We equip fire-brigade and lake-rescue boats. Crews now send divers after sunken objects and casualties in murky water, and want a tethered underwater vehicle with a claw grab to go first.

1. It finds the target by imaging sonar and camera, closes on it and holds it. The grab takes objects up to 450 mm wide and closes with 80 N m, both sides together.
2. Working depth is 300 m, in fresh water and sea, sealed to IP68.
3. It drives ahead, turns, rises and sinks, and lifts 10 kg (weighed in water) on its own thrust.
4. Heavier finds are hoisted on a 12 mm shackle: 3 kN in all, vehicle included. The tether must bear a pull of 1 kN.
5. The camera looks at least 40° up and 40° down, with 7000 lm of light.
6. Our boats' reel gives 400 V DC, 2.9 kW at most, and data, through an 11 mm aramid tether that mustn't bend tighter than three diameters.
7. It fits a space 750 mm long, 750 mm wide and 950 mm high with the grab in any position, and weighs no more than 70 kg in air.
8. If power or data fails, the grab keeps its hold. With an empty grab the dead vehicle comes up by itself. A gloved diver can free a closed grab without tools, even while it grips.
9. On the quay, one fitter can take out the electronics without dismantling the frame, and change a thruster or lamp without opening the electronics.
10. We need 30 a year. It is a mid-priced tool: cost matters, but after reliability. We are a small-batch machining and assembly shop, with two fitters for this job and no budget for steel moulding tools.

The designer's answer:

**What the water and the hook ask**

At 300 m the sea presses with 3 MPa. The hook's 3 kN, less 0.55 kN for 56 kg of vehicle, leaves 2.45 kN hanging in the shut claws. That is over ten times what the vehicle lifts by itself, so the hoist sizes the grab. A dead vehicle must float, so every kilogram of metal has to be paid for in foam.

**Where the grab hangs**

An arm at the bow would hold 10 kg some 0.3 m ahead of the middle: 98 N × 0.3 m = 29 N m. I expect the buoyancy to act about 51 mm above the centre of mass, which rights the vehicle with only some 30 N m at most. The grab therefore goes under the belly, with the float on top.

Two side plates and two decks of 15 mm polypropylene make the frame. It is lighter than water and doesn't corrode. Routing suits 30 sets a year, and M6 screws enter tapped deck edges.

**Four thrusters, not six**

Each motor takes 48 V × 12 A = 576 W. Six would need 3.5 kW, more than the reel gives. Two at the stern drive and steer; two upright ones lift. The upright pair leans inward by 13°, which gives a little side force, but using it also rolls the vehicle.

Each motor gives 1.6 N m at 3000 rpm straight to a 115 mm propeller, for an estimated 105 N. The can is filled with oil, which a sprung piston keeps 0.3 bar above the sea, so the shaft's lip seal never carries 3 MPa. Cans are turned 6061; ducts and grilles are printed in PETG, which needs no mould.

**Closing six claws with one rod**

The claws sit on two shafts 320 mm apart. Meshing gears would each be 320 mm across, and a second actuator would double the seals. One sealed actuator instead pulls a 60 mm crank on the starboard shaft, and a crossed link between 40 mm cranks turns the port shaft the other way.

The gear motor gives 3.3 N m to a Tr12 × 3 screw. At one third efficiency that is 2π × 3.3 / 0.003 / 3 = 2.3 kN. The rod's lever is shortest with the grab open, at 44 mm: the rated 2 kN gives 88 N m there. The stroke of 58 mm takes 8 s at 7.5 mm/s. Being under one half efficient, the screw locks itself, so the grip needs no power.

Hoisting is harsher. With the load midway, 160 mm from each shaft, 2.45 kN × 0.16 m = 392 N m. Over the shut lever of 58 mm that puts 6.8 kN in the rod. The 10 mm drive pin then sees about 230 MPa, and I estimate some 300 MPa for shafts of 20 mm. Both are of strain-hardened 316 with 500 MPa proof stress; ordinary bar won't do. Lifting gear should bear twice its load without yielding, so the shafts are 22 mm thick: 300 × (20 / 22)³ = 225 MPa. Such shafts, the deep eye and the grilles add about 0.55 kg in water. The foam blocks under the lower deck are therefore 144 mm deep, not 132 mm, and carry that with 0.84 litres more.

Claws are laser-cut from 15 mm 6061. The rows are staggered by 19 mm, so the tips pass with 4 mm between them and overlap by about 110 mm.

To free the grab, a diver pulls a detent pin and gives a 70 mm wing nine turns. An M16 thread draws the drive pin 18 mm, out of the rod.

**A straight path for the hook**

Plastic decks shouldn't carry 3 kN. A 24 × 12 mm aluminium bar passes through the lifting eye, and two M6 rods tie it to a skid bulkhead. Bar: 1.5 kN × 71 mm / 1152 mm³ = 92 MPa. Rods: 1.5 kN / 20 mm² = 75 MPa. Even doubled, both stay below yield: 240 MPa for 6061-T6, some 200 MPa for 316.

The eye's top bar is 8 mm thick and 80 mm long. At 13.6 mm deep it would see some 120 MPa if its legs were rigid and 240 MPa if they gave freely, and ordinary 316 yields at some 200 MPa. The bar is therefore 22 mm deep at its middle: 3 kN × 80 mm / 4 / 645 mm³ = 93 MPa at worst. Each eye still gets a proof load.

The tether enters through a bell mouth of 28 mm radius, 33.5 mm at the tether's centre. Its termination stands in line with the pull, on a yoke with two tie rods of its own.

**Keeping 3 MPa out**

A box with a flat lid of 288 × 100 mm would carry 86 kN on that lid. A turned tube of 120 mm with a 5 mm wall sees 3 × 60 / 5 = 36 MPa. A dome closes its front and a flat cap its rear, each with two O-rings.

The electronics ride on a milled tray fixed to the rear cap. Sprung shoes lead heat into the tube's wall; I expect a rise of 20 K at full thrust, or 30 K in still water with poor paste.

**Looking up and down**

Camera and sonar tilt together on two trunnions, ±45° for the camera; the sonar points 15° lower. The 0.62 kg sonar hangs within 90 mm of the axis, so it needs at most 0.55 N m in air. The 3 N m gear motor leaves over 2 N m for the rest of the head, the sea's push on the trunnion's end and two pressure seals, whose drag at depth is to be tested.

**Bought parts and leads**

Motors, sonar, camera module, converters, motor controllers, bearings, seals, lead screw and connectors are bought. Ten leads run to thrusters, lamps, camera, sonar, tilt and grab. Each ends in a coupler in a rack, outside the housing, and each of the six kinds is keyed differently. Housings that plastic insulates have zinc anodes of their own.

**Order of assembly and service**

The sealed units are built and pressure-tested first. The skid is built along its claw shafts, then takes the lower deck and housing. The stays go up next. The upper deck comes on with head, thrusters, tie rods and float; the side plates and the tie rods' nuts close the frame. Leads and trim foam come last. For service, the couplers are parted, the tether unplugged, and rear cap and tray jacked out astern.

**Check against the brief**

1. Finding: sonar and camera are aboard; their reach in murky water is to be tested. Grab width: met, about 550 mm between open tips. Closing moment: 88 N m at the worst point before friction, so 80 N m is to be tested.
2. Depth and IP68: to be tested on each unit under pressure; the tube's 36 MPa is far below its 240 MPa yield, and it would fail first by yielding, only near 20 MPa of pressure, connectors are rated for 60 bar, tilt seals for 50. Fresh water and sea: met, with two ballast plates or twelve, as ten of 0.16 kg offset the sea's 2.5 % more lift.
3. Driving, turning, rising and sinking: met. Lift: two thrusters give 2 × 105 × cos 13° = 205 N. Clamps, side plates and claws stand in the jets, and I allow a third for them. That leaves 137 N. The grilles' bars fill about an eighth of each duct's ends, for which I allow a fifth: 137 N × 0.8 = 110 N against 98 N. That is a thin margin, to be tested.
4. Hoist and tether: a 12 mm shackle fits the eye's 80 × 35 mm opening, and by the sums above eye, bar, rods and claw shafts hold. Eye, grab and tether anchor are to be proof-loaded; the tether's termination is rated for 10 kN, and its yoke's rods see 25 MPa at most.
5. View: met, ±45°. Light: 8000 lm at the LEDs; what passes reflector and glass is to be tested, and so is tilting at 300 m. If under 88 % passes, stronger LEDs are needed.
6. Supply: four thrusters limited to 13 A take 2.5 kW and the 24 V side about 0.2 kW. That leaves some 0.2 kW for losses in converters and tether. At 7.25 A, 300 m of tether with 2.8 mm² cores loses that alone, so the supply isn't shown to suffice. The buyer must give the tether's resistance; the 13 A limit is then lowered to suit, and the draw tested. Tether bend: met, 33.5 mm against 33 mm.
7. Size: met, about 663 mm long with the head fully up, 675 mm wide with open claws and 843 mm high in mid-swing. Mass: 56 kg nominal, but nearer 63 kg with foam fit for 300 m; met either way, to be weighed.
8. Hold without power: met. Release: I expect 4 to 6.5 N m at the wing, to be tested with gloves. Floating up: to be tested, with 1.6 kg of reserve, of which depth squeezes out 0.75 kg. The rest covers only about 2 % of water in the foam, so castings are weighed and ballast plates trim each vehicle.
9. Service: met by layout, though the stern thrusters' screws lie under the float, so fairlead and float come off first; tool access is to be tried.
10. Cost: not costed; parts and the two fitters' hours for 30 a year must be worked out before release. No steel moulds are needed.

Open ducts would let in weed and line, and a diver's fingers. Each duct therefore has rings between its struts at one end, and a grille on three screws at the other, which comes off for the propeller. Their gaps are 10.2 mm at most, too narrow for the usual 12 mm test finger. Thin line can still enter, and hands stay off running thrusters all the same. A dead vehicle with a load doesn't float; it must be hauled within the tether's 1 kN.

design.py (build123d, millimetres) builds the pieces and their assembly, and ends with product, the parts list, where each made piece names the folder of its shop programs. Its other words: bodies: what moves as one, the first standing still; joins: how the copies of a body hold; joints: a tree, each at 0 in the pose drawn; stops: copies that meet at the end of a range; loops: pins that close a linkage; couples: gears, screws, belts and cables; springs: their two ends; cables: drawn only; order: each copy with the way it comes from, and how far; show: about six seconds of the product at work; yearly: how many are made in a year; spec: the ratings, loads, sizes and flows of such a product; drives: what moves each axis; tools: tool points with their payload; balances: it walks, flies, swims or balances; unit: two parts of one bought reducer or screw. Part 1 of 5:

FILE: design.py
"""Four-thruster rescue ROV with a six-claw belly grab. The bow faces -y, port is +x."""

from math import acos, asin, atan2, cos, degrees, hypot, pi, radians, sin, sqrt, tan

from build123d import *


# ================================================================ sizes
SIDES, NAMES = (-1, 1), {-1: "starboard", 1: "port"}
CLEAR = {3: 3.4, 4: 4.5, 5: 5.5, 6: 6.6, 8: 9, 10: 11}  # ISO 273 clearance holes
PITCH = {3: 0.5, 4: 0.7, 5: 0.8, 6: 1, 8: 1.25, 10: 1.5, 16: 2}  # ISO 261 coarse
SINK = {3: (6, 3.5), 4: (8, 4.5), 5: (9.5, 5.5), 6: (11, 6.5)}  # counterbores for ISO 4762
LEAD, SLIP, PRESS = 0.5, 0.05, 0.02  # lead-in chamfer; clearance of a slip fit; interference of a press fit
WASHER_T = 1.6  # ISO 7089, M6 and M8
DOWEL, DOWEL_IN, DOWEL_HOLE = (5, 14), 8, 9  # ISO 2338 m6, pressed so far into a reamed hole
PENCIL, PENCIL_THREAD, PENCIL_STUD, PENCIL_HOLE, PENCIL_SEAT, PENCIL_FLAT = (12, 20), 5, 6, 7.5, 14, 0.8  # the zinc anode of each housing that plastic parts insulate

# Frame. An outline is a list of corners (u, v, radius); the side plate's are (y, height over the lower deck's middle).
WIDTH, SHEET, SHEET_EDGE = 470, 15, 3
INNER = WIDTH / 2 - SHEET
DECK_Z, ROOF_Z = 385, 580
DECK_UNDER, DECK_TOP, ROOF_UNDER, ROOF_TOP = (z + s * SHEET / 2 for z in (DECK_Z, ROOF_Z) for s in SIDES)
ROOF_SINK = (13, 8)  # takes an M6 screw on its washer under the float
DECK_SCREWS, ROOF_SCREWS, EDGE_THREAD = (-272, -186, -100, 70, 167, 264), (-278, -184, -96, 96, 184, 278), 18
SIDE_OUTLINE = [(-296, -40, 14), (285, -40, 14), (287, 20, 60), (267, 120, 100), (266, 175, 15), (307, 197, 15), (308, 323, 20), (150, 339, 500),
                (-110, 344, 500), (-238, 337, 20), (-296, 279, 15), (-296, 198, 15), (-246, 140, 20), (-246, 100, 40), (-296, 20, 30)]
SIDE_WINDOWS = [
    [(78, 211, 12), (278, 211, 12), (278, 298, 12), (78, 309, 16)],
    [(-272, 211, 10), (-90, 211, 12), (-90, 309, 12), (-222, 306, 12), (-272, 266, 12)],
    [(-103, 70, 10), (64, 70, 12), (53, 200, 100), (53, 279, 10), (-70, 279, 16), (-74, 200, 100)],
    [(103, 21, 10), (254, 21, 12), (238, 120, 100), (238, 182, 10), (75, 182, 12)],
    [(-260, 21, 8), (-138, 21, 12), (-99, 182, 8), (-200, 182, 12), (-218, 90, 60)],
    [(8, 16, 8), (84, 16, 8), (78, 51, 8), (15, 51, 8)],
    [(-120, 16, 8), (-56, 16, 8), (-48, 51, 8), (-108, 51, 8)]]
DECK_BOW, DECK_STERN, DECK_NOTCH = -293, 285, (18, 9)
DECK_LATTICE = [  # port half
    [(168, -163, 5), (112, -163, 5), (168, -211, 5)],
    [(168, -228, 8), (92, -163, 8), (40, -163, 5), (168, -274, 8)],
    [(30, -170, 5), (30, -232, 6), (102, -232, 5)],
    [(98, -243, 5), (98, -281, 5), (146, -281, 5)],
    [(8, -244, 10), (8, -276, 10), (46, -276, 10), (46, -244, 10)],
    [(42, -148, 8), (150, -148, 8), (150, -108, 8), (42, -108, 8)],
    [(104, 76, 8), (150, 76, 8), (150, 118, 8), (104, 118, 8)],
    [(40, 145, 8), (160, 145, 8), (160, 190, 8), (40, 190, 8)],
    [(40, 222, 8), (130, 222, 8), (130, 262, 8), (40, 262, 8)]]
DECK_KEEL_SLOT = [(-18, -108, 8), (-18, -200, 30), (0, -232, 6), (18, -200, 30), (18, -108, 8)]
JET_WAY = [(INNER, -88), (100, -88, 50), (100, 58, 50), (INNER, 58)]  # the deck is open to the side plate under each upright thruster

BOW, STERN, BOW_FACET, STERN_R, FLOAT_EDGE, DRAFT = -321, 306, (176, -293), 22, 10, 1
CROWN_H, CROWN_Y, CROWN_ALONG, CROWN_ACROSS, CROWN_STATIONS = 163, 0, 4500, 1400, (-160, -80, 40, 180)
BROW_Y, BROW_H, BROW_DROP = -237, 135, 5  # a point on the bow's 45 degree slope; how far the brow is rounded off
WELL_X, WELL_R, WELL_MOUTH = 128, 75, 20  # notches of the upright thrusters
CAVE_HALF, CAVE_LIP, CAVE_R, CAVE_MOUTH = 72, -216, 26, 20  # recess of the head
CAVE_BACK, CAVE_H = -88, 136
FLOAT_BOLTS, FLOAT_SINK_D, FLOAT_SINK_H, FLOAT_SINK_EDGE = [(-167, -173), (167, -173), (0, 232)], 42, 140, 4
TETHER_Y, TETHER_WAY_D = 98, 56
# The tether comes down the float's well through a bell mouth, which bends it at no less than three diameters, into a termination in line with its pull
TETHER_D, TETHER_Z, TETHER_HOLE, GRIP_D, GRIP_L, GRIP_THREAD_L, GRIP_FLANGE, GRIP_SCREW_X = 11, 550, 28, 24, 62, 14, (52, 34, 7), 20
BELL_BORE, BELL_R, BELL_RIM, BELL_TOP, BELL_NECK, BELL_STEM, BELL_PINS = 13, 28, (78, 8), 162, (34, 46), 32, (72, 3, 5)
YOKE_T, YOKE_HALF, YOKE_RIM = 10, 42, 12
BELLY_HALF, BELLY_LONG, BELLY_BOTTOM, BELLY_KNEE, BELLY_CHIN, BELLY_R = 186, 72, 245, 307, 40, 16
BELLY_BOLTS, BELLY_SINK_D, BELLY_GRIP = (357, 281), 14, 33.4
# With keel and trim blocks the vehicle is 1.6 kg light, and lies within some 3 degrees of level. 300 m squeeze 0.75 kg out of the foam; what is left covers 2 % of water
# in it, and the last two ballast plates come off for a heavy casting
KEEL_HALF, KEEL_H, KEEL_GAP, KEEL_R, KEEL_SCREW_X, KEEL_GRIP = 130, 144, 3, 12, 40, 30
TRIM_T, TRIM_GAP, TRIM_SCREW_X, TRIM_CHANNEL = 53, 2, 30, (36, 12)

# Lifting eye, its plate under the upper deck, and the two stays. A cross bar through the eye and two tie rods take a hauled load straight to the skid.
EYE_T, EYE_RIM, EYE_BAR = 8, 11, 22.5
EYE_Y, EYE_HALF, EYE_TAB, EYE_SILL, EYE_SHOULDER, EYE_APEX = -7, 51, 40, 190, 230.5, 249.5
EYE_LIGHTENING, CROSS_BAR, TIE_X, TIE_L, TIE_THREAD = (54, 156), (164, 24, 12), 71, 260, 18
HANGER_T, HANGER_HALF, HANGER_FORE, HANGER_AFT, HANGER_ARM, HANGER_ARM_END = 4, 48, -84, 64, (72, 110), -197
EYE_SLOT = (EYE_T + 0.2, 2 * EYE_TAB + 0.2)
HANGER_SCREWS, EAR_HALF, EAR_END = [(s * 30, y) for y in (-66, 48) for s in SIDES], 38, 19
STAY_D, STAY_X, STAY_END, STAY_FLAT = 8, (189, 91), 9, 22
FOOT_T, FOOT_W, FOOT_TOE, FOOT_HEEL, FOOT_PIN, FOOT_H, FOOT_R = 3, 24, 11, 20, 26, 37, 8

HULL_D, HULL_BORE, HULL_SEAL, HULL_Z, HULL_Y, HULL_L = 130, 110, 112, 462, -123, 280
HULL_FLANGE, HULL_SPIGOT, HULL_HOLLOW, HULL_PCD, HULL_CORD, HULL_GROOVES = 12, 18, 100, 121, 3, (2.5, 9.5)
DOME_FLAT, SEAT_D = 20, 12  # the flat in the dome's crown; spot faces under screw heads
HULL_WAIST, HULL_COLLAR, JACK_THREAD = 120, (16, 24.5), 5  # between the collars; where their ramps start and end; two holes in each flange to jack it off
PORT_PCD, INNER_PORT, VENT_AT, PORT_THREAD, TETHER_THREAD, CAP_WALL = 88, 17, (0, -19), 10, 16, 14
PORT_ANGLES = {"tilt": 18, "camera": 47, "depth": 90, "sonar": 133, "port lamp": 162,
               "grab": -162, "port surge": -133, "port heave": -104, "starboard heave": -76, "starboard surge": -47, "starboard lamp": -18}
# Keyed connectors. Socket: thread or neck, body and its height, barrel and its length. Plug: sleeve and its length, tail, reach from the socket's foot.
TETHER_SOCKET, TETHER_PLUG = (TETHER_THREAD, 22, 18, 18, 18), (26, 22, 18, 68)
POWER_COUPLER, LIGHT_COUPLER = ((18, 22, 36, 20, 18), (26, 22, 18, 80)), ((12, 15, 30, 14, 14), (18, 17, 12, 64))
# Each lead parts at a coupler in a rack, with room for fingers round its sleeve. Each kind has its second key at an angle of its own, so no plug fits another kind.
COUPLERS = {"Thruster": (("surge", "heave"), POWER_COUPLER, 120), "Lamp": ("lamp", LIGHT_COUPLER, 60), "Tilt": ("tilt", LIGHT_COUPLER, 85),
            "Camera": ("camera", LIGHT_COUPLER, 110), "Sonar": ("sonar", LIGHT_COUPLER, 135), "Grab": ("grab", LIGHT_COUPLER, 160)}
UPPER_RACK_Y, UPPER_RACK_X, UPPER_RACK_SCREW, UPPER_LEADS = 160, (30, 64, 98), 81, ["starboard lamp", "tilt", "camera", "sonar", "port lamp", "grab"]
LOWER_RACK_Y, LOWER_RACK_X, LOWER_RACK_SCREWS = 133, {"heave": 92, "surge": 134}, (113, 152)
RACK_AXIS, RACK_LIP, RACK_END, RACK_PLAY = 26, 3, 14, 0.2
SADDLES_Y, SADDLE_T, SADDLE_HALF, SADDLE_SCREW_X, SADDLE_GAP, SADDLE_EAR, SADDLE_WALL = (-88, 55), 20, 90, 79, 1, 16, 12
COMB_R, COMB_ANGLE, COMB_NOTCH, COMB_LIP = 95, 48, 6.5, 2  # the saddle caps' crests hold the upper leads
COMB_LEADS = {"starboard lamp": -41, "tilt": -31, "camera": -21, "spare": 21, "sonar": 31, "port lamp": 41}
TRAY_HALF, TRAY_T, TRAY_THIN, TRAY_STEP, TRAY_L, TRAY_LUG, TRAY_SCREW_X = 44, 15, 8, 154, 288, (8, 16, 14), 22
# A heat shoe rides on a tongue along each edge of the tray: its middle, length, flanges, and how far from the axis tongue and pins reach
SHOE_AT, SHOE_L, SHOE_FLANGE, TONGUE_X, SHOE_PIN_X, SHOE_PIN_D, SHOE_PINS, SHOE_SPRINGS = 138, 228, 6, 50.5, 47, 2, (-100, 100), (-76, 0, 76)
SHOE_PLAY, SHOE_PIN_WAY, SPRING_HOLE, SPRING_D, SPRING_WIRE, SPRING_COILS, SPRING_FREE = 0.5, 2.9, (5, 12), 4.8, 0.7, 9, 17
# Modules on the tray: length, width, height, and their places (x, distance from the cap, side). All that carries 400 V is on top.
BUS_CONVERTER, AUX_CONVERTER, FUSE_BLOCK, MODEM, SPEED_CONTROLLER = (117, 61, 14), (58, 61, 14), (44, 30, 14), (44, 30, 10), (42, 22, 12)
BUS_AT, AUX_AT, FUSES_AT, MODEM_AT = (0, 86, 1), (0, 217, 1), (0, 120, -1), (-30.5, 120, -1)
GRAB_CONTROLLER, GRAB_CONTROLLER_AT = (44, 28, 12), (30, 120, -1)
SPEED_AT = [(s * x, 56, -1) for x in (34, 11.5) for s in SIDES]
PROBES_AT, PROBE_STALK, PROBE_TIP, PROBE_GAP = [(0, 21, -1), (0, 178, -1)], 5, (8, 6), 1.5  # their tips hang so far over the bilge
EARTH_AT, EARTH_T, EARTH_LUG = (14, 31), 0.8, (8, 16, 3.6)  # ring terminal: eye, reach, barrel
MODULE_LUG, MODULE_LUG_T, TRAY_WAYS_X, TRAY_WAYS_AT, TRAY_WAY_D = 8, 2.5, (10, 36), 166, 12
BOARD_L, BOARD_W, BOARD_T, BOARD_AT, BOARD_INSET, BOARD_STAND = 104, 84, 1.6, 234, 4, 6
BOARD_PLUGS = {"supply": (-46, -8), "port lamp": (-46, 4), "starboard lamp": (-46, 16), "grab": (-46, -25), "tilt": (-46, 28),
               "speed": (-2, -36), "modem": (18, -36), "bus": (35, -36), "grab signals": (-24, -36), "encoder": (-6, 36), "sensors": (14, 36)}

# Caps of all cans. In a screwed cap the O-ring lies ahead of a fine thread; a cap with a lead is pushed in, and three screws on the wet side clock it.
CAP_PITCH, CAP_SPIGOT, CAP_LAND, CAP_RELIEF, CAP_STEP = 1.5, 20, 8, 3, 2
CAP_SCREW_AT, CAP_SCREW_SINK, CAP_SCREW_LAND, CAP_THREAD_L, PUSH_GROOVE_AT, PUSH_STEP = 5, 0.2, 10, 5.5, 14, 1
CORD, GROOVE_W, GROOVE_AT, SQUEEZE = 2, 2.65, 2.5, 0.2
CAP_L, CAP_FLOOR, CAP_PORT, PORT_FLAT, PORT_SEAT, GLAND_L, GLAND_D, GLAND_THREAD_L = 26, 9, 11, 2.5, 18, 18, 15, 8

# Thruster, along z from the can's nose end
CAN_D, CAN_L, CAN_SEAL, CAN_WALL_AT, CAN_WIRE_WAY, NOSE_HOLLOW = 64, 135, 56, (34, 47), (19.5, 7), 36
STATOR_D, STATOR_BORE, STATOR_AT, STACK, WINDING, AIR_GAP, ROTOR_BORE = 52, 30, 56, 50, 5, 0.5, 16
BEARING_BORE, BEARING_D, BEARING_W, BEARING_RINGS, BALL_D = 12, 28, 8, (17.1, 17.7), 4.8  # 6001; the lead screw's 7001 is as large
BEARING_SHOULDER, SHIM = 23, (22, 28, 0.3)  # DIN 988; picked at assembly for an end play under 0.05
COMPENSATOR, COMPENSATOR_THREAD, COMPENSATOR_SEAT, PISTON = (34, 2.5, 28, 44), 30, (35, 2.5), (25, 30)  # flange and body, each across and long; its piston's bore and stroke
BLEED_AT, BLEED_SEAT, DIMPLE = 140, (8, 2.5), (4.1, 2.5)  # the oil's bleed screw; seat of a clamp's set screw
SEAL_D, SEAL_W, TILT_SEAL_W, SEAL_WASHER_T, LIP = 22, 7, 6, 1, 0.6  # DIN 3760, 12 x 22
TRACK_D, SEAL_CONE = 11.9, (10.6, 2)  # the tail bearing slides over the seal's track; the cone that leads a shaft into a lip
TAIL_CONE, TAIL_FACE, TAIL_D, TAIL_PILOT_D, TAIL_END, TAIL_BORE, DUCT_PCD = 145, 176, 46, 26, 186, 16, 36
PROP_AT, PROP_L, PROP_D, PROP_HUB, PROP_BORE, PROP_PITCH, PROP_PIN, SHAFT_END = 189, 30, 115, 34, 9, 95, (3, 18), 231
DUCT_D, DUCT_BORE, DUCT_EXIT_D, DUCT_END, STRUTS, STRUT_W = 134, 118, 125, 235, 6, 6
# Grilles: the bars' width and height, the radii of the rings between the struts and of those behind the propeller, and of the latter's middle. No gap takes a 12 mm finger
GRILLE_W, GRILLE_T, INTAKE_RINGS, GRILLE_RINGS, GRILLE_MIDDLE = 1.6, 4, (33.3, 43.5, 53.7), (49, 37.5, 26), 15
GRILLE_PCD, GRILLE_BOSS = 127.2, (3.4, 20)
SURGE_X, SURGE_Z, SURGE_END_Y, SURGE_CLAMP_AT = 150, 502, 304, 80
HEAVE_X, HEAVE_Z, HEAVE_CANT, HEAVE_CLAMP_AT = 124, 713, 13, 45
# A thruster's clamp lies in its jet: a thin band on a narrow pylon, whose foot widens outside the jet
BAND_WALL, BAND_L, BAND_EDGE, BAND_LUG, PYLON_W, PYLON_FOOT, PYLON_SCREW, PYLON_REACH = 4, 32, 3, (10, 12), 16, (36, 7), 9, ROOF_UNDER - SURGE_Z
CLAMP_SLIT, CLAMP_LUG, CLAMP_BLEND, CLAMP_THREAD_L = 2, (15, 14), 5, 18

# Lamp, along z from its clamp
LAMP_X, LAMP_Y, LAMP_Z, LAMP_DIP = 181, -226, 522, 8
LAMP_D, LAMP_BACK, LAMP_CONE, LAMP_HEAD_D, LAMP_FRONT, LAMP_WINDOW, LAMP_THREAD, LAMP_PORT_L = 46, -34, (10, 33), 69, 50, 51, 64, 11
LENS_D, LENS_T, LENS_AT, LED_D, LED_T, LED_AT, LED_SCREW_X = 55, 8, 39, 32, 2, 20, 11.5
LAMP_CLAMP = (LAMP_D, 7, INNER - LAMP_X, SHEET, 5, 16)  # bore, wall, reach of the foot, thickness, thread, half the spacing of the foot's screws

# Camera, along z from the tilt axis
TILT_Y, TILT_Z, TILT_POSE, TILT_LIMIT = -222, 644, 15, 45
CAMERA_D, CAMERA_BELLY_D, CAMERA_BELLY, CAMERA_BACK, CAMERA_FRONT, CAMERA_BORE, CAMERA_PCD = 90, 98, 26, -45, 47, 66, 80
WINDOW_D, WINDOW_T, APERTURE, RING_T, CAMERA_CAP_T, CAMERA_SPIGOT, CAMERA_GROOVE = 68, 10, 56, 5, 8, 9, (9, 13, 1.5)
IMAGER, IMAGER_HOLES, IMAGER_STAND, IMAGER_LENS = 42, 34, 30, (36, 38)
# Tilt axis, along z outward from the centre line
CHEEK_T, CHEEK_HALF, CHEEK_DROP, CHEEK_SINK, CHEEK_SCREWS = 6, 24, 88, 9, [(s * 15, v) for v in (0, -77) for s in SIDES]
TRUNNION_D, TRUNNION_FLATS, TRUNNION_COLLAR, TANG, TANG_SLOT = 12, 9, (18, 1.8), (4, 7), 4.05
PEDESTAL_AT, PEDESTAL_T, PEDESTAL_HALF, PEDESTAL_TOP, PEDESTAL_SCREW, PEDESTAL_DOWEL, PEDESTAL_HOLES = 54, 14, 34, (28, 12), 22, 11, (10, 20)
CIRCLIP = (23, 1, 1.1)  # DIN 472 22: groove, thickness, the groove's width
POD_AT, POD_PILOT, POD_FLANGE, POD_PCD, POD_D, POD_SEAL, POD_BORE, POD_END, POD_HOLLOW = 84, (42, 7), (66, 5), 58, 50, 42, 39, 172, 22
TILT_MOTOR_AT, TILT_MOTOR = 87, (36, 60, 18, 28, 27)  # diameter, length, boss, bolt circle, the gear's length
SONAR_SIDE = [(-98, -90, 4), (24, -97, 6), (24, -61, 6), (-78, -45, 5), (-98, -68, 4)]
SONAR_FACE, SONAR_FACE_Z, SONAR_PLUG = (86, 19, 3.5), -79, (6, -112, 14)
SONAR_RIBS, SONAR_RIB, SONAR_SEAMS = 3, (2.4, 76), [(-72, -61), (-47, -46)]

# Grab. Plates in the xz plane are drawn from the claw shafts' height; claw and arm from the shaft's axis, u outboard.
SHAFT_X, SHAFT_Z, SHAFT_D, SHAFT_THREAD, CLAW_SWING = 160, 320, 22, (6, 12), 60
CLAWS_Y = {-1: (-158, 26, 179), 1: (-139, 7, 160)}  # six like claws, staggered so that their tips pass
CLAW_T, CLAW_BACK, CLAW_BELLY, CLAW_TIP, CLAW_ROOT = 15, (-23, -185, 200), (-33, -203, 185), -321, 24  # arcs: centre and radius
ARM_T, ARM_R, ARM_ANGLE, ARM_BOLTS, ARM_SLOT, STUD_L = 10, 20, -32, (44, 96), 11, 40
HUB_D, HUB_L, HUB_SPIGOT, HUB_FLAT, KEY, CLAW_KEY_L, CRANK_KEY_L, KEY_SEAT, KEYWAY_TO = 38, 16, 33, 14, 6, 25, 50, 3.5, 13.8  # DIN 6885
HUB_GAP = 1  # between the drive hub and the middle claw's hub
BULKHEADS_Y, BULKHEAD_T, SKID_HALF, SKID_T, SKID_BOTTOM, SKID_END = (-184, -19, 133, 205), 12, 208, 6, -76, 16
SKID_SCREWS, SKID_SLOTS, SKID_SLOT_TOP, SKID_LEG, SKID_HEEL = (27, -22), [(-177.5, -120), (-12.5, 66), (141, 198)], 18, -32, 20
BULKHEAD_OUTLINE = [(SKID_HALF, DECK_UNDER - SHAFT_Z), (SKID_HALF, -34, 6), (160, -60, 20)]
BULKHEAD_WINDOW = [(16, 36, 10), (136, 36, 10), (136, -47, 10), (16, -47, 10)]
BALLAST_PIN, PIN_GRIP, PIN_THREAD = (-40, -50), 20, 30
BALLAST, ANODE = (90, 128, 2), (32, 12)  # a plate weighs 0.16 kg in water: one on each pin for fresh water, as drawn, six for the sea, seven at most
# The drive is. A crank's angle is measured from straight down, or from straight up for the starboard sync crank, toward the centre line.
# The 3 kN of the eye hang 2.5 kN in the shut claws: 6.8 kN in the rod and 5.7 kN in the link. Sync pins and rod are of cold-drawn bar.
HARD_BAR = "strain-hardened, EN 10088-3 +C800"  # the 316 bar of the claw shafts and the drive pin
DRIVE_Y, DRIVE_R, DRIVE_OPEN, DRIVE_T, FORK_T, DRIVE_PIN_D, DRIVE_BOSS, FORK_RELIEF = 96, 60, -35, 25, 6, 10, 12.5, (19, 8.5, 20)
FORK_BELLY = (25, 20)  # slope and radius of the cheek's full flank
RELEASE_D, RELEASE_L, RELEASE_FLOOR, RELEASE_THREAD, RELEASE_THREAD_END, RELEASE_STEM, RELEASE_TIP = 20, 20, 2, 16, 12, 13.5, 0.5
RELEASE_TURNS = 9  # they draw the drive pin's tip back flush with the front cheek
WING, LOCK_AT, LOCK_TURN, LOCK_HOLE = (70, 18, 3), 15, 15, 5.1
# The lock pin is a standard detent pin
DETENT_PIN_D = 5  # pin diameter
DETENT_PIN_GRIP = 20  # grip length, shoulder to ball
DETENT_PIN_TIP = 6  # length past the grip
DETENT_PIN_BALL = 2  # ball diameter
DETENT_PIN_OUT = 0.45  # how far the ball stands out
DETENT_PIN_SHOULDER = 8  # shoulder diameter
DETENT_PIN_ST = 2  # shoulder thickness
DETENT_PIN_TAB = 8  # height of the flattened end above the shoulder
DETENT_PIN_TT = 3  # thickness of the flattened end
DETENT_PIN_EYE = 2.4  # hole for the ring
DETENT_PIN_WIRE = 1.5  # ring wire
DETENT_PIN_RING = 22  # ring, outer diameter
SYNC_Y, SYNC_R, CRANK_T, SYNC_PIN_D, SYNC_BOSS, LINK_W = 54, 40, 10, 14, 14, 16
SHAFT_BUSH, TILT_BUSH, ROD_GUIDE = (22, 25, 11.5, 32, 1.5), (12, 14, 7, 20, 1), (20, 23, 11.5, 30, 1.5)  # bore, seat, length, flange, its thickness
LINK_BUSH, ROD_BUSH, TONGUE_BUSH_D = (SYNC_PIN_D, 16, 11, 22, 1), (DRIVE_PIN_D, 14, 7, 20, 1), 12  # of bronze
E_CLIP = (12, 23, 1.3)  # DIN 6799: groove, outside, thickness
COLLAR_D, COLLAR_W, END_PLAY, BUSH_PRESS, BUSH_PLAY = 36, 14, 0.3, 0.08, 0.1  # DIN 705 collars; what a flanged bush has over its seat's size, and over its shaft's before it is pressed in
# Actuator, along z from its eye
CUP_D, CUP_EYE, CUP_AT, CUP_FLOOR, CUP_PORT, CUP_ROOM, CUP_SEAL, CUP_END = 60, (18, 24), 22, 27, 33, 34, 54, 177
GRAB_MOTOR, BLOCK_D, BLOCK_AT, SCREW_COLLAR, RETAINER = (45, 88, 25, 36, 56), 50, 128, (16, 3), (49.5, 23, 6)
SCREW_D, SCREW_LEAD, NUT_D, NUT_L, NUT_NOSE, NUT_SOCKET, ROD_D, ROD_THREAD, ROD_BORE = 12, 3, 28, 24, (22, 5), 10, 20, 18, 13
ROD_TONGUE, ROD_RAMP = (12, 18), 20  # thickness, and reach behind the pin; the angle at which its flats run out, short of the wiper
BARREL_D, BARREL_BORE, BARREL_NOSE_D, ROD_SEALS, ROD_SEAL_W = 52, 44, 40, (26, 30), 5
WIPER, WIPER_THREAD, WIPER_PITCH, WIPER_RELIEF, WIPER_L, WIPER_HEAD = (26, 4), 32, 1, 2, 9, 3
MOTOR_SHAFT, MOTOR_THREAD_L = 8, 8.5
CABLE_D, WIRE_D, TRUNK_D, CORE_D, SIGNAL_D, CABLE_BEND = 6, 2.5, 4.5, 1.9, 1.6, 3.6

# ================================================================ sizes that follow
BEARING_SEAT, JOURNAL_D = BEARING_D / 2, BEARING_BORE + PRESS / 4  # H7 and k5
CAP_SCREW_HEAD = 2.24 * 3 + 2 * CAP_SCREW_SINK  # ISO 10642
KEY_TOP = SHAFT_D / 2 - KEY_SEAT + KEY
CRANK_HUB_L = DRIVE_Y - DRIVE_T / 2 - SYNC_Y - CRANK_T  # between its two spigots
CRANK_TAIL = DRIVE_Y - CUP_EYE[1] / 2 - SHAFT_BUSH[4] - LEAD - SYNC_Y  # its rear spigot, which to port holds the actuator's eye endwise
WINDOW_AT = CAMERA_FRONT - WINDOW_T - 0.2  # the ring keeps the glass in without clamping it
HEAD_HALF = CAMERA_D / 2
HANGER_Z = ROOF_UNDER - HANGER_T
SHOE_H, SPRING_L = TRAY_THIN + 2 * SHOE_FLANGE, SPRING_HOLE[1] + SHOE_PLAY
STAY_Y = BULKHEADS_Y[0] + FOOT_HEEL + FOOT_T + 0.2 * STAY_D
STAY_PINS = (STAY_X[0], DECK_TOP + FOOT_PIN), (STAY_X[1], HANGER_Z - FOOT_PIN)
STAY_L = hypot(*(b - a for a, b in zip(*STAY_PINS)))
SYNC_OPEN = [degrees(asin(SYNC_R / SHAFT_X)) - s * CLAW_SWING / 2 for s in SIDES]  # both cranks stand square to the link at half stroke
SYNC_ENDS = [Vector(s * (SHAFT_X - SYNC_R * sin(radians(a))), 0, -s * SYNC_R * cos(radians(a))) for s, a in zip(SIDES, SYNC_OPEN)]
SYNC_L = (SYNC_ENDS[1] - SYNC_ENDS[0]).length
DRIVE_PINS = [(DRIVE_R * sin(radians(a)) - SHAFT_X, -DRIVE_R * cos(radians(a))) for a in (DRIVE_OPEN, DRIVE_OPEN + CLAW_SWING)]
OPEN_L, SHUT_L = (hypot(x - SHAFT_X, z) for x, z in DRIVE_PINS)
STROKE = OPEN_L - SHUT_L
BLOCK_END = CUP_END - CAP_SPIGOT - RETAINER[2]
SCREW_BEARINGS = (BLOCK_END - 2 * BEARING_W - SCREW_COLLAR[1], BLOCK_END - BEARING_W)
RAMP_L = (ROD_D - ROD_TONGUE[0]) / 2 / tan(radians(ROD_RAMP))
NUT_AT = BLOCK_END + RETAINER[2] - NUT_NOSE[1] + STROKE
ROD_AT = NUT_AT + NUT_L - NUT_SOCKET
BARREL_FLOOR = NUT_AT + NUT_L + ROD_GUIDE[4]
ROD_SEALS_AT = BARREL_FLOOR + ROD_GUIDE[2] - ROD_GUIDE[4]
ROD_SEAL_ROOM = SEAL_WASHER_T + ROD_SEAL_W + LEAD
BARREL_END = ROD_SEALS_AT + 2 * ROD_SEAL_ROOM + WIPER_L
# The tilt seals' heels: the inner one's washer lies on the pod, the outer one's on a circlip
CIRCLIP_AT = POD_AT - POD_PILOT[1] - LEAD - SEAL_WASHER_T - TILT_SEAL_W - LEAD - CIRCLIP[1]
TILT_SEALS_AT = [POD_AT - POD_PILOT[1] - LEAD - SEAL_WASHER_T, CIRCLIP_AT - SEAL_WASHER_T]
SHAFT_FROM, SHAFT_L = BULKHEADS_Y[0] - BULKHEAD_T / 2 + 1, BULKHEADS_Y[-1] - BULKHEADS_Y[0] + BULKHEAD_T + SHAFT_BUSH[4]
# Front shoulders of the crank hubs, and the middle and length of each key on the claw shafts
CRANK_HUBS_Y = {-1: SYNC_Y + CRANK_T, 1: SYNC_Y - CRANK_HUB_L}
DRIVE_NOSE = CRANK_HUBS_Y[-1] - CLAWS_Y[-1][1] - HUB_L - HUB_GAP  # the drive hub's front spigot
KEYS_ON = {s: [*((y + (HUB_L - ARM_T) / 2, CLAW_KEY_L) for y in CLAWS_Y[s]), (CRANK_HUBS_Y[s] + (CRANK_HUB_L + CRANK_TAIL - CRANK_T) / 2, CRANK_KEY_L)] for s in SIDES}

# ================================================================ places
UP, DOWN, FORE, AFT, PORT, STARBOARD = (0, 0, 1), (0, 0, -1), (0, -1, 0), (0, 1, 0), (1, 0, 0), (-1, 0, 0)
HANGING, STANDING = (Align.CENTER, Align.CENTER, Align.MAX), (Align.CENTER, Align.CENTER, Align.MIN)
FLIP = Rot(0, 180, 0)


def place(point, z, x=None):
    """A place at point with its z axis, and its x axis if that matters, along the given ways."""
    return Location(Plane(point, x_dir=x, z_dir=z))


def polar(radius, angle):
    return radius * cos(radians(angle)), radius * sin(radians(angle))


def circle_of(count, diameter, z, first=0):
    """Places on a bolt circle."""
    return [Pos(*polar(diameter / 2, first + 360 * k / count), z) for k in range(count)]


def radial(diameter, z):
    """The seat of a penetrator, on a flat of a round body, facing +x."""
    return place((diameter / 2 - PORT_FLAT, 0, z), PORT)


def clamp_screws(clamp):
    """A split clamp's two foot holes, and the seat of its pinch screw."""
    bore, wall, reach, _, _, half = clamp
    return [place((reach, s * half, 0), PORT) for s in SIDES], place((-CLAMP_LUG[0], -bore / 2 - wall - CLAMP_LUG[1] / 2, 0), STARBOARD)


def cap_screws(diameter):
    """Three places round a pushed-in cap, on that diameter."""
    return [Rot(0, 0, angle) * place((diameter / 2, 0, CAP_SCREW_AT), PORT) for angle in (60, 180, 300)]


def side_seat(diameter, z, side):
    """The seat of an anode, on a flat of a round body, facing +y or -y."""
    return place((0, side * (diameter / 2 - PENCIL_FLAT), z), (0, side, 0))


def on_tray(x, along, side):
    """A place on top of the tray or under it, in the rear cap's coordinates; its x axis runs along the housing."""
    thick = TRAY_T if along < TRAY_STEP else TRAY_THIN
    return place((x, TRAY_T / 2 - thick * (side < 0), HULL_FLANGE - CAP_WALL - along), (0, side, 0), DOWN)


def lug_holes(size):
    """A module's two fixing holes, in lugs at its ends."""
    return [Pos(s * (size[0] + MODULE_LUG) / 2, 0, MODULE_LUG_T) for s in SIDES]


SIDE_PLATES = [place((s * (WIDTH - SHEET) / 2, 0, DECK_Z), PORT, AFT) for s in SIDES]
HULL = place((0, HULL_Y, HULL_Z), AFT, STARBOARD)
DOME, REAR_CAP = HULL * FLIP, HULL * Pos(0, 0, HULL_L)
HULL_SCREWS = circle_of(6, HULL_PCD, HULL_FLANGE, 30)
JACK_HOLES = circle_of(2, HULL_PCD, HULL_FLANGE)
CAP_PORTS = {**{name: Pos(*polar(PORT_PCD / 2, angle), HULL_FLANGE) for name, angle in PORT_ANGLES.items()}, "tether": Pos(0, INNER_PORT, HULL_FLANGE)}
VENT = Pos(*VENT_AT, HULL_FLANGE)
EARTH = place((*EARTH_AT, HULL_FLANGE - CAP_WALL), DOWN, STARBOARD)
TRAY = on_tray(0, 0, 1)
TRAY_SCREWS = [Pos(s * TRAY_SCREW_X, (TRAY_T + TRAY_LUG[2]) / 2, HULL_FLANGE - CAP_WALL) * FLIP for s in SIDES]
TRAY_WAYS = [on_tray(s * x, TRAY_WAYS_AT, 1) for x in TRAY_WAYS_X for s in SIDES]
SHOES = [Pos(SHOE_AT, 0) * Rot(0, 0, 90 - s * 90) for s in SIDES]  # in the tray's coordinates
SHOE_PIN_HOLES, SPRING_SEATS = [Pos(x, SHOE_PIN_X, SHOE_FLANGE) for x in SHOE_PINS], [place((x, TONGUE_X, -TRAY_THIN / 2), AFT) for x in SHOE_SPRINGS]
PROBES = [on_tray(*at) for at in PROBES_AT]
PROBES_L = [HULL_BORE / 2 + at.position.Y - PROBE_GAP for at in PROBES]
MODULES = [(BUS_CONVERTER, BUS_AT), (AUX_CONVERTER, AUX_AT), (FUSE_BLOCK, FUSES_AT), (MODEM, MODEM_AT), (GRAB_CONTROLLER, GRAB_CONTROLLER_AT),
           *((SPEED_CONTROLLER, at) for at in SPEED_AT)]
MODULE_SCREWS = [on_tray(*at) * hole for size, at in MODULES for hole in lug_holes(size)]
BOARD_HOLES = [Pos(u * (BOARD_L / 2 - BOARD_INSET), v * (BOARD_W / 2 - BOARD_INSET)) for u in SIDES for v in SIDES]
BOARD = REAR_CAP * on_tray(0, BOARD_AT, -1) * Pos(0, 0, BOARD_STAND)
COMB = {name: polar(COMB_R, 90 - angle) for name, angle in COMB_LEADS.items()}
SADDLES = [place((0, y, HULL_Z), FORE, PORT) for y in SADDLES_Y]
GRIP = Pos(0, TETHER_Y, ROOF_TOP + YOKE_T)
GRIP_HOLES = [Pos(s * GRIP_SCREW_X, 0, GRIP_FLANGE[2]) for s in SIDES]
# A rack's y axis points away from its deck, and so does that of each coupler in it
UPPER_RACK, LOWER_RACKS = place((0, UPPER_RACK_Y, ROOF_UNDER), AFT, PORT), [place((0, LOWER_RACK_Y, DECK_TOP), (0, -s, 0), (s, 0, 0)) for s in SIDES]
UPPER_NOTCHES = sorted(s * x for s in SIDES for x in UPPER_RACK_X)
UPPER_RACK_SEATS = [UPPER_RACK * place((s * UPPER_RACK_SCREW, RACK_AXIS + RACK_LIP, 0), AFT) for s in SIDES]
LOWER_RACK_SEATS = [at * place((x, RACK_AXIS + RACK_LIP, 0), AFT) for at in LOWER_RACKS for x in LOWER_RACK_SCREWS]
INLETS = {**{name: UPPER_RACK * Pos(x, RACK_AXIS, -LIGHT_COUPLER[0][2] / 2) for name, x in zip(UPPER_LEADS, UPPER_NOTCHES)},
          **{f"{NAMES[s]} {name}": place((s * x, LOWER_RACK_Y - POWER_COUPLER[0][2] / 2, DECK_TOP + RACK_AXIS), AFT, STARBOARD) for s in SIDES for name, x in LOWER_RACK_X.items()}}

# Thrusters: starboard and port surge, starboard and port heave. Each one's x axis is the way its lead leaves.
SURGES = [place((s * SURGE_X, SURGE_END_Y, SURGE_Z), AFT, DOWN) * Pos(0, 0, -DUCT_END) for s in SIDES]
HEAVES = [Pos(s * HEAVE_X, 0, HEAVE_Z) * Rot(0, -s * HEAVE_CANT, 0) * Rot(0, 0, 90 + s * 90) * Pos(0, 0, -DUCT_END) for s in SIDES]
THRUSTERS = SURGES + HEAVES
SURGE_CLAMPS = [at * Pos(0, 0, SURGE_CLAMP_AT) * Rot(0, 0, 180) * Rot(90 - s * 90, 0, 0) for s, at in zip(SIDES, SURGES)]
HEAVE_CLAMPS = [at * Pos(0, 0, HEAVE_CLAMP_AT) * Rot(90 + s * 90, 0, 0) for s, at in zip(SIDES, HEAVES)]
CAN_BEARINGS = (CAN_WALL_AT[1] - BEARING_W, CAN_L - CAP_SPIGOT)
DUCT_SCREWS = circle_of(3, DUCT_PCD, TAIL_FACE, 60)
GRILLE_SCREWS = circle_of(3, GRILLE_PCD, DUCT_END)
DIMPLES = [place((s * CAN_D / 2, 0, z), (s, 0, 0)) for s, z in zip(SIDES, (HEAVE_CLAMP_AT, SURGE_CLAMP_AT))]
CLAMP_SET_SCREW = place((-CAN_D / 2 - BAND_WALL, 0, 0), STARBOARD)
BAND_SCREW = place((-BAND_LUG[0], -CAN_D / 2 - BAND_WALL - BAND_LUG[1] / 2 - LEAD, 0), STARBOARD)
PYLON_HOLES = [place((PYLON_REACH, 0, s * PYLON_SCREW), PORT) for s in SIDES]
SURGE_FEET, HEAVE_FEET = ([at * hole for at in clamps for hole in PYLON_HOLES] for clamps in (SURGE_CLAMPS, HEAVE_CLAMPS))
BLEED, NOSE_ANODE = place((CAN_D / 2, 0, BLEED_AT), PORT), side_seat(CAN_D, -CAP_PORT, 1)
COMPENSATOR_FACE = Pos(0, 0, COMPENSATOR_SEAT[1] - CAP_L) * FLIP

LAMPS = [Pos(s * LAMP_X, LAMP_Y, LAMP_Z) * Rot(90 + LAMP_DIP, 0, 0) for s in SIDES]
LAMP_CLAMPS = [at * Rot(0, 90 - s * 90, 0) for s, at in zip(SIDES, LAMPS)]
LED_SCREWS = [Pos(s * LED_SCREW_X, 0, LED_AT) for s in SIDES]
LAMP_ANODE = Pos(0, (GLAND_D + PENCIL[0]) / 2 + 1, LAMP_BACK) * FLIP
HEAD = Pos(0, TILT_Y, TILT_Z)
CAMERA = HEAD * Rot(90 - TILT_POSE, 0, 0)
TILT_AXES = [HEAD * place((0, 0, 0), (s, 0, 0), (0, s, 0)) for s in SIDES]
POD = TILT_AXES[0]
POD_CAP = POD * Pos(0, 0, POD_END) * Rot(0, 0, 90) * FLIP
POD_CAP_SCREWS = [POD.inverse() * POD_CAP * at for at in cap_screws(POD_D)]
RING_SCREWS = circle_of(6, CAMERA_PCD, CAMERA_FRONT)
CAMERA_CAP = CAMERA * Pos(0, 0, CAMERA_BACK) * FLIP
IMAGER_POSTS = circle_of(4, IMAGER_HOLES * sqrt(2), -CAMERA_SPIGOT, 45)
CAMERA_ANODE = Pos(CAMERA_D / 4, 0, CAMERA_CAP_T)
CAMERA_SEATS, SONAR_SEATS = ([at * Pos(u, v, HEAD_HALF) for at in TILT_AXES for u, v in pair] for pair in (CHEEK_SCREWS[:2], CHEEK_SCREWS[2:]))
POD_SCREWS = circle_of(4, POD_PCD, POD_AT, 45)
PEDESTAL_FEET, PEDESTAL_DOWELS = ([[place((s * u, ROOF_TOP - TILT_Z, PEDESTAL_AT + t / 2), (0, -1, 0)) for s in SIDES] for t in (POD_AT - PEDESTAL_AT, PEDESTAL_T)]
                                  for u in (PEDESTAL_SCREW, PEDESTAL_DOWEL))
PEDESTAL_ANODES = [place((s * PEDESTAL_HALF, (ROOF_TOP - TILT_Z) / 2, PEDESTAL_AT + PEDESTAL_T / 2), (s, 0, 0)) for s in SIDES]
DECK_DOWELS = [at * dowel for at, dowels in zip(TILT_AXES, PEDESTAL_DOWELS) for dowel in dowels]
PEDESTAL_SEATS = [at * foot * Pos(0, 0, SHEET) for at, feet in zip(TILT_AXES, PEDESTAL_FEET) for foot in feet]
SKID_SEATS = [Pos(s * STAY_X[0], y, DECK_TOP) for y in BULKHEADS_Y[2:] for s in SIDES]
SADDLE_SEATS = [place((s * SADDLE_SCREW_X, y, DECK_UNDER), DOWN) for y in SADDLES_Y for s in SIDES]
# Under the float: the screws of the hanger plate, of the stays' upper feet and of the surge thrusters
ROOF_SEATS = [Pos(x, y, ROOF_TOP - ROOF_SINK[1]) for x, y in (*HANGER_SCREWS[:2], *((s * STAY_X[1], BULKHEADS_Y[0]) for s in SIDES),
              *(tuple(at.position)[:2] for at in SURGE_FEET))]
STAY_FEET = [Pos(s * x, BULKHEADS_Y[0], z) * turn for x, z, turn in ((STAY_X[0], DECK_TOP, Rot()), (STAY_X[1], HANGER_Z, FLIP)) for s in SIDES]
STAYS = [place((s * STAY_PINS[0][0], STAY_Y, STAY_PINS[0][1]), AFT, (s * (STAY_X[1] - STAY_X[0]), 0, STAY_PINS[1][1] - STAY_PINS[0][1])) for s in SIDES]


def on_shaft(side, y, angle=0):
    """A place on a claw shaft with z toward the bow and x at angle from outboard, upward positive."""
    return place((side * SHAFT_X, y, SHAFT_Z), FORE, (side * cos(radians(angle)), 0, sin(radians(angle))))


BULKHEADS = [place((0, y, SHAFT_Z), FORE, PORT) for y in BULKHEADS_Y]
BELLY = Pos(0, BULKHEADS_Y[0] - BULKHEAD_T / 2, SHAFT_Z)
KEEL = place((0, (BULKHEADS_Y[0] + BULKHEADS_Y[1]) / 2, DECK_UNDER), DOWN, PORT)
KEEL_SEATS = [place((s * KEEL_SCREW_X, SADDLES_Y[0], DECK_UNDER - KEEL_GRIP), DOWN) for s in SIDES]
TRIMS = [place((0, y + (BULKHEAD_T + TRIM_T) / 2 + TRIM_GAP, DECK_UNDER), DOWN, PORT) for y in BULKHEADS_Y[1:]]
TRIM_SEATS = [at * Pos(s * TRIM_SCREW_X, 0, KEEL_GRIP) for at in TRIMS for s in SIDES]
TIES = [Pos(s * TIE_X, y, ROOF_TOP + deep) for y, deep in ((BULKHEADS_Y[1], TIE_THREAD), (BULKHEADS_Y[2], YOKE_T)) for s in SIDES]
TIE_HOLES = [place((s * TIE_X, DECK_UNDER - SHAFT_Z, 0), AFT) for s in SIDES]
ARMS = [on_shaft(s, y, ARM_ANGLE) for s in SIDES for y in CLAWS_Y[s]]
CLAWS = [place((s * SHAFT_X, y + CLAW_T / 2, SHAFT_Z), (0, -s, 0), (s, 0, 0)) for s in SIDES for y in CLAWS_Y[s]]
SYNC_CRANKS = [on_shaft(s, SYNC_Y + CRANK_T, -s * (90 + a)) for s, a in zip(SIDES, SYNC_OPEN)]
SYNC_PINS = [at * Pos(SYNC_R, 0, 0) for at in SYNC_CRANKS]
SYNC_LINK = place((SYNC_ENDS[0] + SYNC_ENDS[1]) / 2 + Vector(0, SYNC_Y - LINK_BUSH[4], SHAFT_Z), FORE, SYNC_ENDS[1] - SYNC_ENDS[0])
DRIVE_CRANK = on_shaft(-1, DRIVE_Y, -90 - DRIVE_OPEN)
RELEASE, LOCK = DRIVE_CRANK * Pos(DRIVE_R, 0, DRIVE_T / 2) * Rot(0, 0, -LOCK_TURN), place((0, RELEASE_D / 2, LOCK_AT), AFT, PORT)
# All keys lie on top of their shafts
HUBS, CRANK_HUBS = [on_shaft(s, y, 90) for s in SIDES for y in CLAWS_Y[s]], [on_shaft(s, CRANK_HUBS_Y[s], 90) for s in SIDES]
CLAW_KEYS, CRANK_KEYS = ([place((s * SHAFT_X, y, SHAFT_Z + SHAFT_D / 2 - KEY_SEAT), UP, AFT) for s in SIDES for y, long in KEYS_ON[s] if long == length]
                         for length in (CLAW_KEY_L, CRANK_KEY_L))
ROD_WAY = Vector(DRIVE_PINS[0][0] - SHAFT_X, 0, DRIVE_PINS[0][1]).normalized()
ACTUATOR = place((SHAFT_X, DRIVE_Y, SHAFT_Z), ROD_WAY, Vector(AFT).cross(ROD_WAY))
HUB_SET_SCREW = place((HUB_D / 2, 0, 6 - HUB_L), PORT)
COLLAR_SCREW = place((COLLAR_D / 2, 0, COLLAR_W / 2), PORT)
BLOCK_SCREWS = circle_of(4, GRAB_MOTOR[3], BLOCK_END, 45)
CUP_ANODE = Rot(0, 0, 90) * side_seat(CUP_D, CUP_PORT, 1)


# ================================================================ sketches and features
def outline(corners, plane=Plane.XY):
    """A closed sketch through corners (u, v) or (u, v, radius)."""
    with BuildSketch() as sketch:
        with BuildLine():
            Polyline([c[:2] for c in corners], close=True)
        make_face()
        for u, v, radius in (c for c in corners if len(c) > 2):
            fillet(sketch.vertices().sort_by_distance((u, v, 0))[0], radius)
    face = sketch.face()
    return plane * (face if face.normal_at().Z > 0 else -face)


def half_section(corners):
    """The sketch of a turned piece through corners (r, z) or (r, z, chamfer)."""
    points = []
    for before, corner, after in zip(corners[-1:] + corners, corners, corners[1:] + corners[:1]):
        here = Vector(corner[:2])
        points += [here + (Vector(n[:2]) - here).normalized() * corner[2] for n in (before, after)] if len(corner) > 2 else [here]
    return outline([(p.X, p.Y) for p in points], Plane.XZ)


def lever(length, root, tip):
    """The sketch of a crank: two circles on the x axis and their tangents."""
    angle = degrees(acos((root - tip) / length))
    (u0, v0), (u1, v1) = polar(root, angle), polar(tip, angle)
    with BuildSketch() as sketch:
        with BuildLine():
            ThreePointArc((u0, v0), (-root, 0), (u0, -v0))
            Line((u0, -v0), (length + u1, -v1))
            ThreePointArc((length + u1, -v1), (length + tip, 0), (length + u1, v1))
            Line((length + u1, v1), (u0, v0))
        make_face()
    return sketch.sketch


def mirrored(corners):
    """Corners mirrored about u = 0, in reverse order."""
    return [(-c[0], *c[1:]) for c in reversed(corners)]


def groove(radius, z, way=1, inward=-1, cord=CORD, width=GROOVE_W):
    """Corners of an O-ring groove that seals on radius, from z on."""
    face, root = radius - SLIP / 2 * (inward < 0), radius + inward * cord * (1 - SQUEEZE)
    return [(face, z), (root, z), (root, z + way * width), (face, z + way * width)]


def spigot(seal_d, z, way):
    """Corners of a screwed cap's spigot from its flange to its tip: O-ring groove, relief and thread."""
    land, crest = (seal_d - SLIP) / 2, (seal_d - CAP_STEP) / 2
    return [(land, z), *groove(seal_d / 2, z + way * GROOVE_AT, way), (land, z + way * CAP_LAND, LEAD), (crest - 1.1, z + way * CAP_LAND),
            (crest - 1.1, z + way * (CAP_LAND + CAP_RELIEF)), (crest, z + way * (CAP_LAND + CAP_RELIEF)), (crest, z + way * CAP_SPIGOT, 1)]

def mouth(seal_d, bore_d, z, way):
    """Corners of the bore that takes such a spigot, from its rim inward: seal bore, thread and relief."""
    crest, end = (seal_d - CAP_STEP) / 2, z + way * (CAP_SPIGOT + 1)
    return [(seal_d / 2, z, 0.8), (seal_d / 2, z + way * (CAP_LAND + 1)), (crest, z + way * (CAP_LAND + 1)), (crest, end),
            (crest + 0.2, end), (crest + 0.2, end + way * CAP_RELIEF), (bore_d / 2, end + way * CAP_RELIEF)]


def push_spigot(seal_d):
    """Corners of a pushed-in cap's spigot from its flange to its tip: the screws' land, then the O-ring's groove."""
    land, outer = (seal_d - SLIP) / 2, (seal_d + PUSH_STEP - SLIP) / 2
    return [(outer, 0), (outer, CAP_SCREW_LAND - 1), (land, CAP_SCREW_LAND - 0.5), *groove(seal_d / 2, PUSH_GROOVE_AT), (land, CAP_SPIGOT, 1)]


def push_mouth(seal_d, bore_d, z, way):
    """Corners of the bore that takes such a spigot. The O-ring passes the screw holes free, and a cone leads it into its seat."""
    outer, end = (seal_d + PUSH_STEP) / 2, z + way * (CAP_SPIGOT + 1)
    return [(outer, z, LEAD), (outer, z + way * CAP_SCREW_LAND), (seal_d / 2, z + way * (CAP_SCREW_LAND + 2)), (seal_d / 2, end), (bore_d / 2, end)]


def d_hole(angle):
    """The sketch of a plate's hole for a hub's spigot. Its flat, at that angle, clocks the plate to the keyway for welding."""
    with BuildSketch() as hole:
        Circle(HUB_SPIGOT / 2 + 0.1)
        with Locations(Rot(0, 0, angle) * Pos(HUB_FLAT + SLIP, 0)):
            Rectangle(HUB_D, HUB_D, align=(Align.MIN, Align.CENTER), mode=Mode.SUBTRACT)
    return hole.sketch


def holes(places, d, depth):
    """Cuts a hole down each place's z axis into the piece being built."""
    with Locations(*places):
        Cylinder(d / 2, depth, align=HANGING, mode=Mode.SUBTRACT)


def sunk(places, thread, depth):
    """Counterbored clearance holes for cap screws."""
    holes(places, CLEAR[thread], depth)
    holes(places, *SINK[thread])


def tapped(places, thread, depth):
    """Blind tapped holes, drilled two pitches deeper."""
    holes(places, thread, depth)
    holes(places, round(thread - PITCH[thread], 1), depth + 2 * PITCH[thread])


def lead_in(places, d, size=LEAD):
    """Chamfers the mouths of holes."""
    with Locations(*places):
        Cone(d / 2, d / 2 + size, size, align=HANGING, mode=Mode.SUBTRACT)


def cap_screw_holes(places):
    """Countersunk holes for a pushed-in cap's M3 screws."""
    holes(places, CLEAR[3], CAP_SCREW_AT)
    lead_in(places, CLEAR[3], (CAP_SCREW_HEAD - CLEAR[3]) / 2)


def anode_holes(places, flat=False):
    """Blind tapped holes for pencil anodes; on a round piece each has a flat."""
    if flat:
        with Locations(*[place(at.position, at.z_axis.direction, UP) for at in places]):
            Box(PENCIL_SEAT, 2 * PENCIL_SEAT, PENCIL_FLAT + 1, align=STANDING, mode=Mode.SUBTRACT)
    tapped(places, PENCIL_THREAD, PENCIL_HOLE)


def side_port(diameter, z):
    """A flat with a tapped hole for a penetrator in the wall of a hollow round piece."""
    with Locations(radial(diameter, z)):
        Box(PORT_SEAT, diameter, PORT_FLAT + 1, align=STANDING, mode=Mode.SUBTRACT)
    holes([radial(diameter, z)], PORT_THREAD, diameter / 3)


def within(frame, places):
    """Places of the product as a piece at frame sees them."""
    return [frame.inverse() * at for at in places]


def up(places, by):
    """Places moved along their own z axes."""
    return [at * Pos(0, 0, by) for at in places]


# ================================================================ frame and floats
def frame_screws(side, heights=(DECK_Z, ROOF_Z)):
    """Where the frame screws cross a side plate's inner face."""
    return [place((side * INNER, y, z), (side, 0, 0)) for z in heights for y in (DECK_SCREWS if z == DECK_Z else ROOF_SCREWS)]


def foot_screws(clamps, clamp):
    return [at * hole for at in clamps for hole in clamp_screws(clamp)[0]]


def side_plate(side):
    frame = SIDE_PLATES[side > 0]
    with BuildPart() as plate:
        extrude(outline(SIDE_OUTLINE), SHEET / 2, both=True)
        for window in SIDE_WINDOWS:
            extrude(outline(window), SHEET, both=True, mode=Mode.SUBTRACT)
        fillet(plate.edges().filter_by(Plane.XY), SHEET_EDGE)
        sunk(within(frame, up(frame_screws(side), SHEET)), 6, SHEET)
        sunk(within(frame, up(foot_screws([LAMP_CLAMPS[side > 0]], LAMP_CLAMP), SHEET)), 5, SHEET)
    return plate.part


def make_starboard_plate():
    return side_plate(-1)


def make_port_plate():
    return side_plate(1)


def make_lower_deck():
    half, deep = DECK_NOTCH
    rim = [(half, DECK_BOW + deep, 5), (half, DECK_BOW, 3), (INNER, DECK_BOW), *JET_WAY, (INNER, DECK_STERN)]
    with BuildPart() as deck:
        extrude(outline(rim + mirrored(rim)), SHEET / 2, both=True)
        for opening in (*DECK_LATTICE, *map(mirrored, DECK_LATTICE), DECK_KEEL_SLOT):
            extrude(outline(opening), SHEET, both=True, mode=Mode.SUBTRACT)
        for places, d in ((STAY_FEET[:2] + SKID_SEATS + SADDLE_SEATS, CLEAR[6]), (TIES, CLEAR[10]), (KEEL_SEATS + TRIM_SEATS + LOWER_RACK_SEATS, 6)):
            holes([Pos(at.position.X, at.position.Y, SHEET / 2) for at in places], d, SHEET)
        tapped(within(Pos(0, 0, DECK_Z), [at for s in SIDES for at in frame_screws(s, [DECK_Z])]), 6, EDGE_THREAD)
    return deck.part


def float_plan(recess, corner):
    """The float and the upper deck seen from above, with the notches of head and thrusters."""
    half = [(CAVE_HALF, recess, corner), (CAVE_HALF, BOW, CAVE_MOUTH), (BOW_FACET[0], BOW, 30), (INNER, BOW_FACET[1], 20), (INNER, STERN, STERN_R)]
    with BuildSketch() as plan:
        add(outline(half + mirrored(half)))
        with Locations(*[(s * INNER, 0) for s in SIDES]):
            SlotCenterToCenter(2 * (INNER - WELL_X), 2 * WELL_R, mode=Mode.SUBTRACT)
        fillet(plan.vertices().filter_by(lambda v: abs(v.X) > INNER - 1 and abs(v.Y) < WELL_R + 1), WELL_MOUTH)
    return plan.sketch


def make_upper_deck():
    ledge = TILT_Y - PEDESTAL_HALF - 10
    notch = [(PEDESTAL_AT - 1, ledge - 1), (PEDESTAL_AT - 1, CAVE_BACK, 12)]
    top, frame = SHEET / 2, Pos(0, 0, ROOF_Z)
    with BuildPart() as deck:
        extrude(float_plan(ledge, 8), top, both=True)
        extrude(outline(notch + mirrored(notch)), SHEET, both=True, mode=Mode.SUBTRACT)
        with BuildSketch(Plane.XY.offset(-top)):
            with Locations((0, EYE_Y)):
                SlotCenterToCenter(2 * EYE_HALF, EYE_T + 2, rotation=90)
            with Locations((0, TETHER_Y)):
                Circle(TETHER_HOLE / 2 + 1)
            with Locations((-POD_END - CAP_PORT, TILT_Y)):
                Circle(GLAND_D / 2 + 2)
        extrude(amount=SHEET, mode=Mode.SUBTRACT)
        holes([Pos(x, y, top) for x, y in FLOAT_BOLTS], CLEAR[8], SHEET)
        holes(within(frame, PEDESTAL_SEATS), CLEAR[6], SHEET)
        holes(within(frame, up(DECK_DOWELS, SHEET)), DOWEL[0], SHEET)
        holes([Pos(x, y, top) for x, y in yoke_holes()], CLEAR[6], SHEET)
        holes([Pos(at.position.X, at.position.Y, top) for at in UPPER_RACK_SEATS], 6, SHEET)
        holes(within(frame, up(ROOF_SEATS, ROOF_SINK[1])), CLEAR[6], SHEET)
        holes(within(frame, up(ROOF_SEATS, ROOF_SINK[1])), *ROOF_SINK)
        tapped(within(frame, [at for s in SIDES for at in frame_screws(s, [ROOF_Z])]), 6, EDGE_THREAD)
    return deck.part


def float_section(x):
    """The float cut fore and aft at x: the sloping bow runs over the brow into the crown."""
    crown = lambda y: CROWN_H - x ** 2 / (2 * CROWN_ACROSS) - (y - CROWN_Y) ** 2 / (2 * CROWN_ALONG)
    slope = lambda y: BROW_H + y - BROW_Y
    brow = BROW_Y + crown(BROW_Y) - BROW_H
    bow = [(y, slope(y)) for y in (BOW - 10, BOW + 20, brow - 45, brow - 20)]
    top = [(y, crown(y)) for y in (brow + 28, *CROWN_STATIONS, STERN + 10)]
    with BuildSketch(Plane.YZ.offset(x)) as section:
        with BuildLine():
            skin = Spline(*bow, (brow, crown(brow) - BROW_DROP), *top)
            Polyline(skin @ 1, (STERN + 10, -SHEET), (BOW - 10, -SHEET), skin @ 0)
        make_face()
    return section.sketch


def float_hollows():
    """What is open under the float: the head's cave, a pocket for the tilt drive, a channel for the cross bar, and a pocket for the tether's yoke."""
    cave = [(CAVE_HALF - LEAD, -1), (CAVE_HALF - LEAD - CAVE_H * tan(radians(DRAFT)), CAVE_H, CAVE_R)]
    with BuildPart() as hollows:
        extrude(outline(cave + mirrored(cave), Plane.XZ.offset(-CAVE_BACK)), CAVE_BACK - BOW + 1)
        split(bisect_by=Plane((0, CAVE_BACK, -1), z_dir=(0, *polar(1, 180 + DRAFT))))
        for reach, half in ((POD_AT + 15, PEDESTAL_HALF + 5), (POD_END + CAP_L + 5, POD_D / 2 + 5)):
            pocket = [(-reach, TILT_Y - half, 8), (0, TILT_Y - half), (0, TILT_Y + half), (-reach, TILT_Y + half, 8)]
            extrude(outline(pocket, Plane.XY.offset(-1)), TILT_Z - ROOF_TOP + half, taper=DRAFT)
        with BuildSketch(Plane.XY.offset(-1)):
            with Locations((0, BULKHEADS_Y[1])):
                Rectangle(CROSS_BAR[0], CROSS_BAR[2] + 3)
        extrude(amount=CROSS_BAR[1] + 3, taper=DRAFT)
        extrude(outline(yoke_plan(2), Plane.XY.offset(-1)), YOKE_T + 3, taper=DRAFT)
    return hollows.part


def well_radius(height):
    """The tether's well has half the walls' draft."""
    return TETHER_WAY_D / 2 - 1 + height * tan(radians(DRAFT / 2))
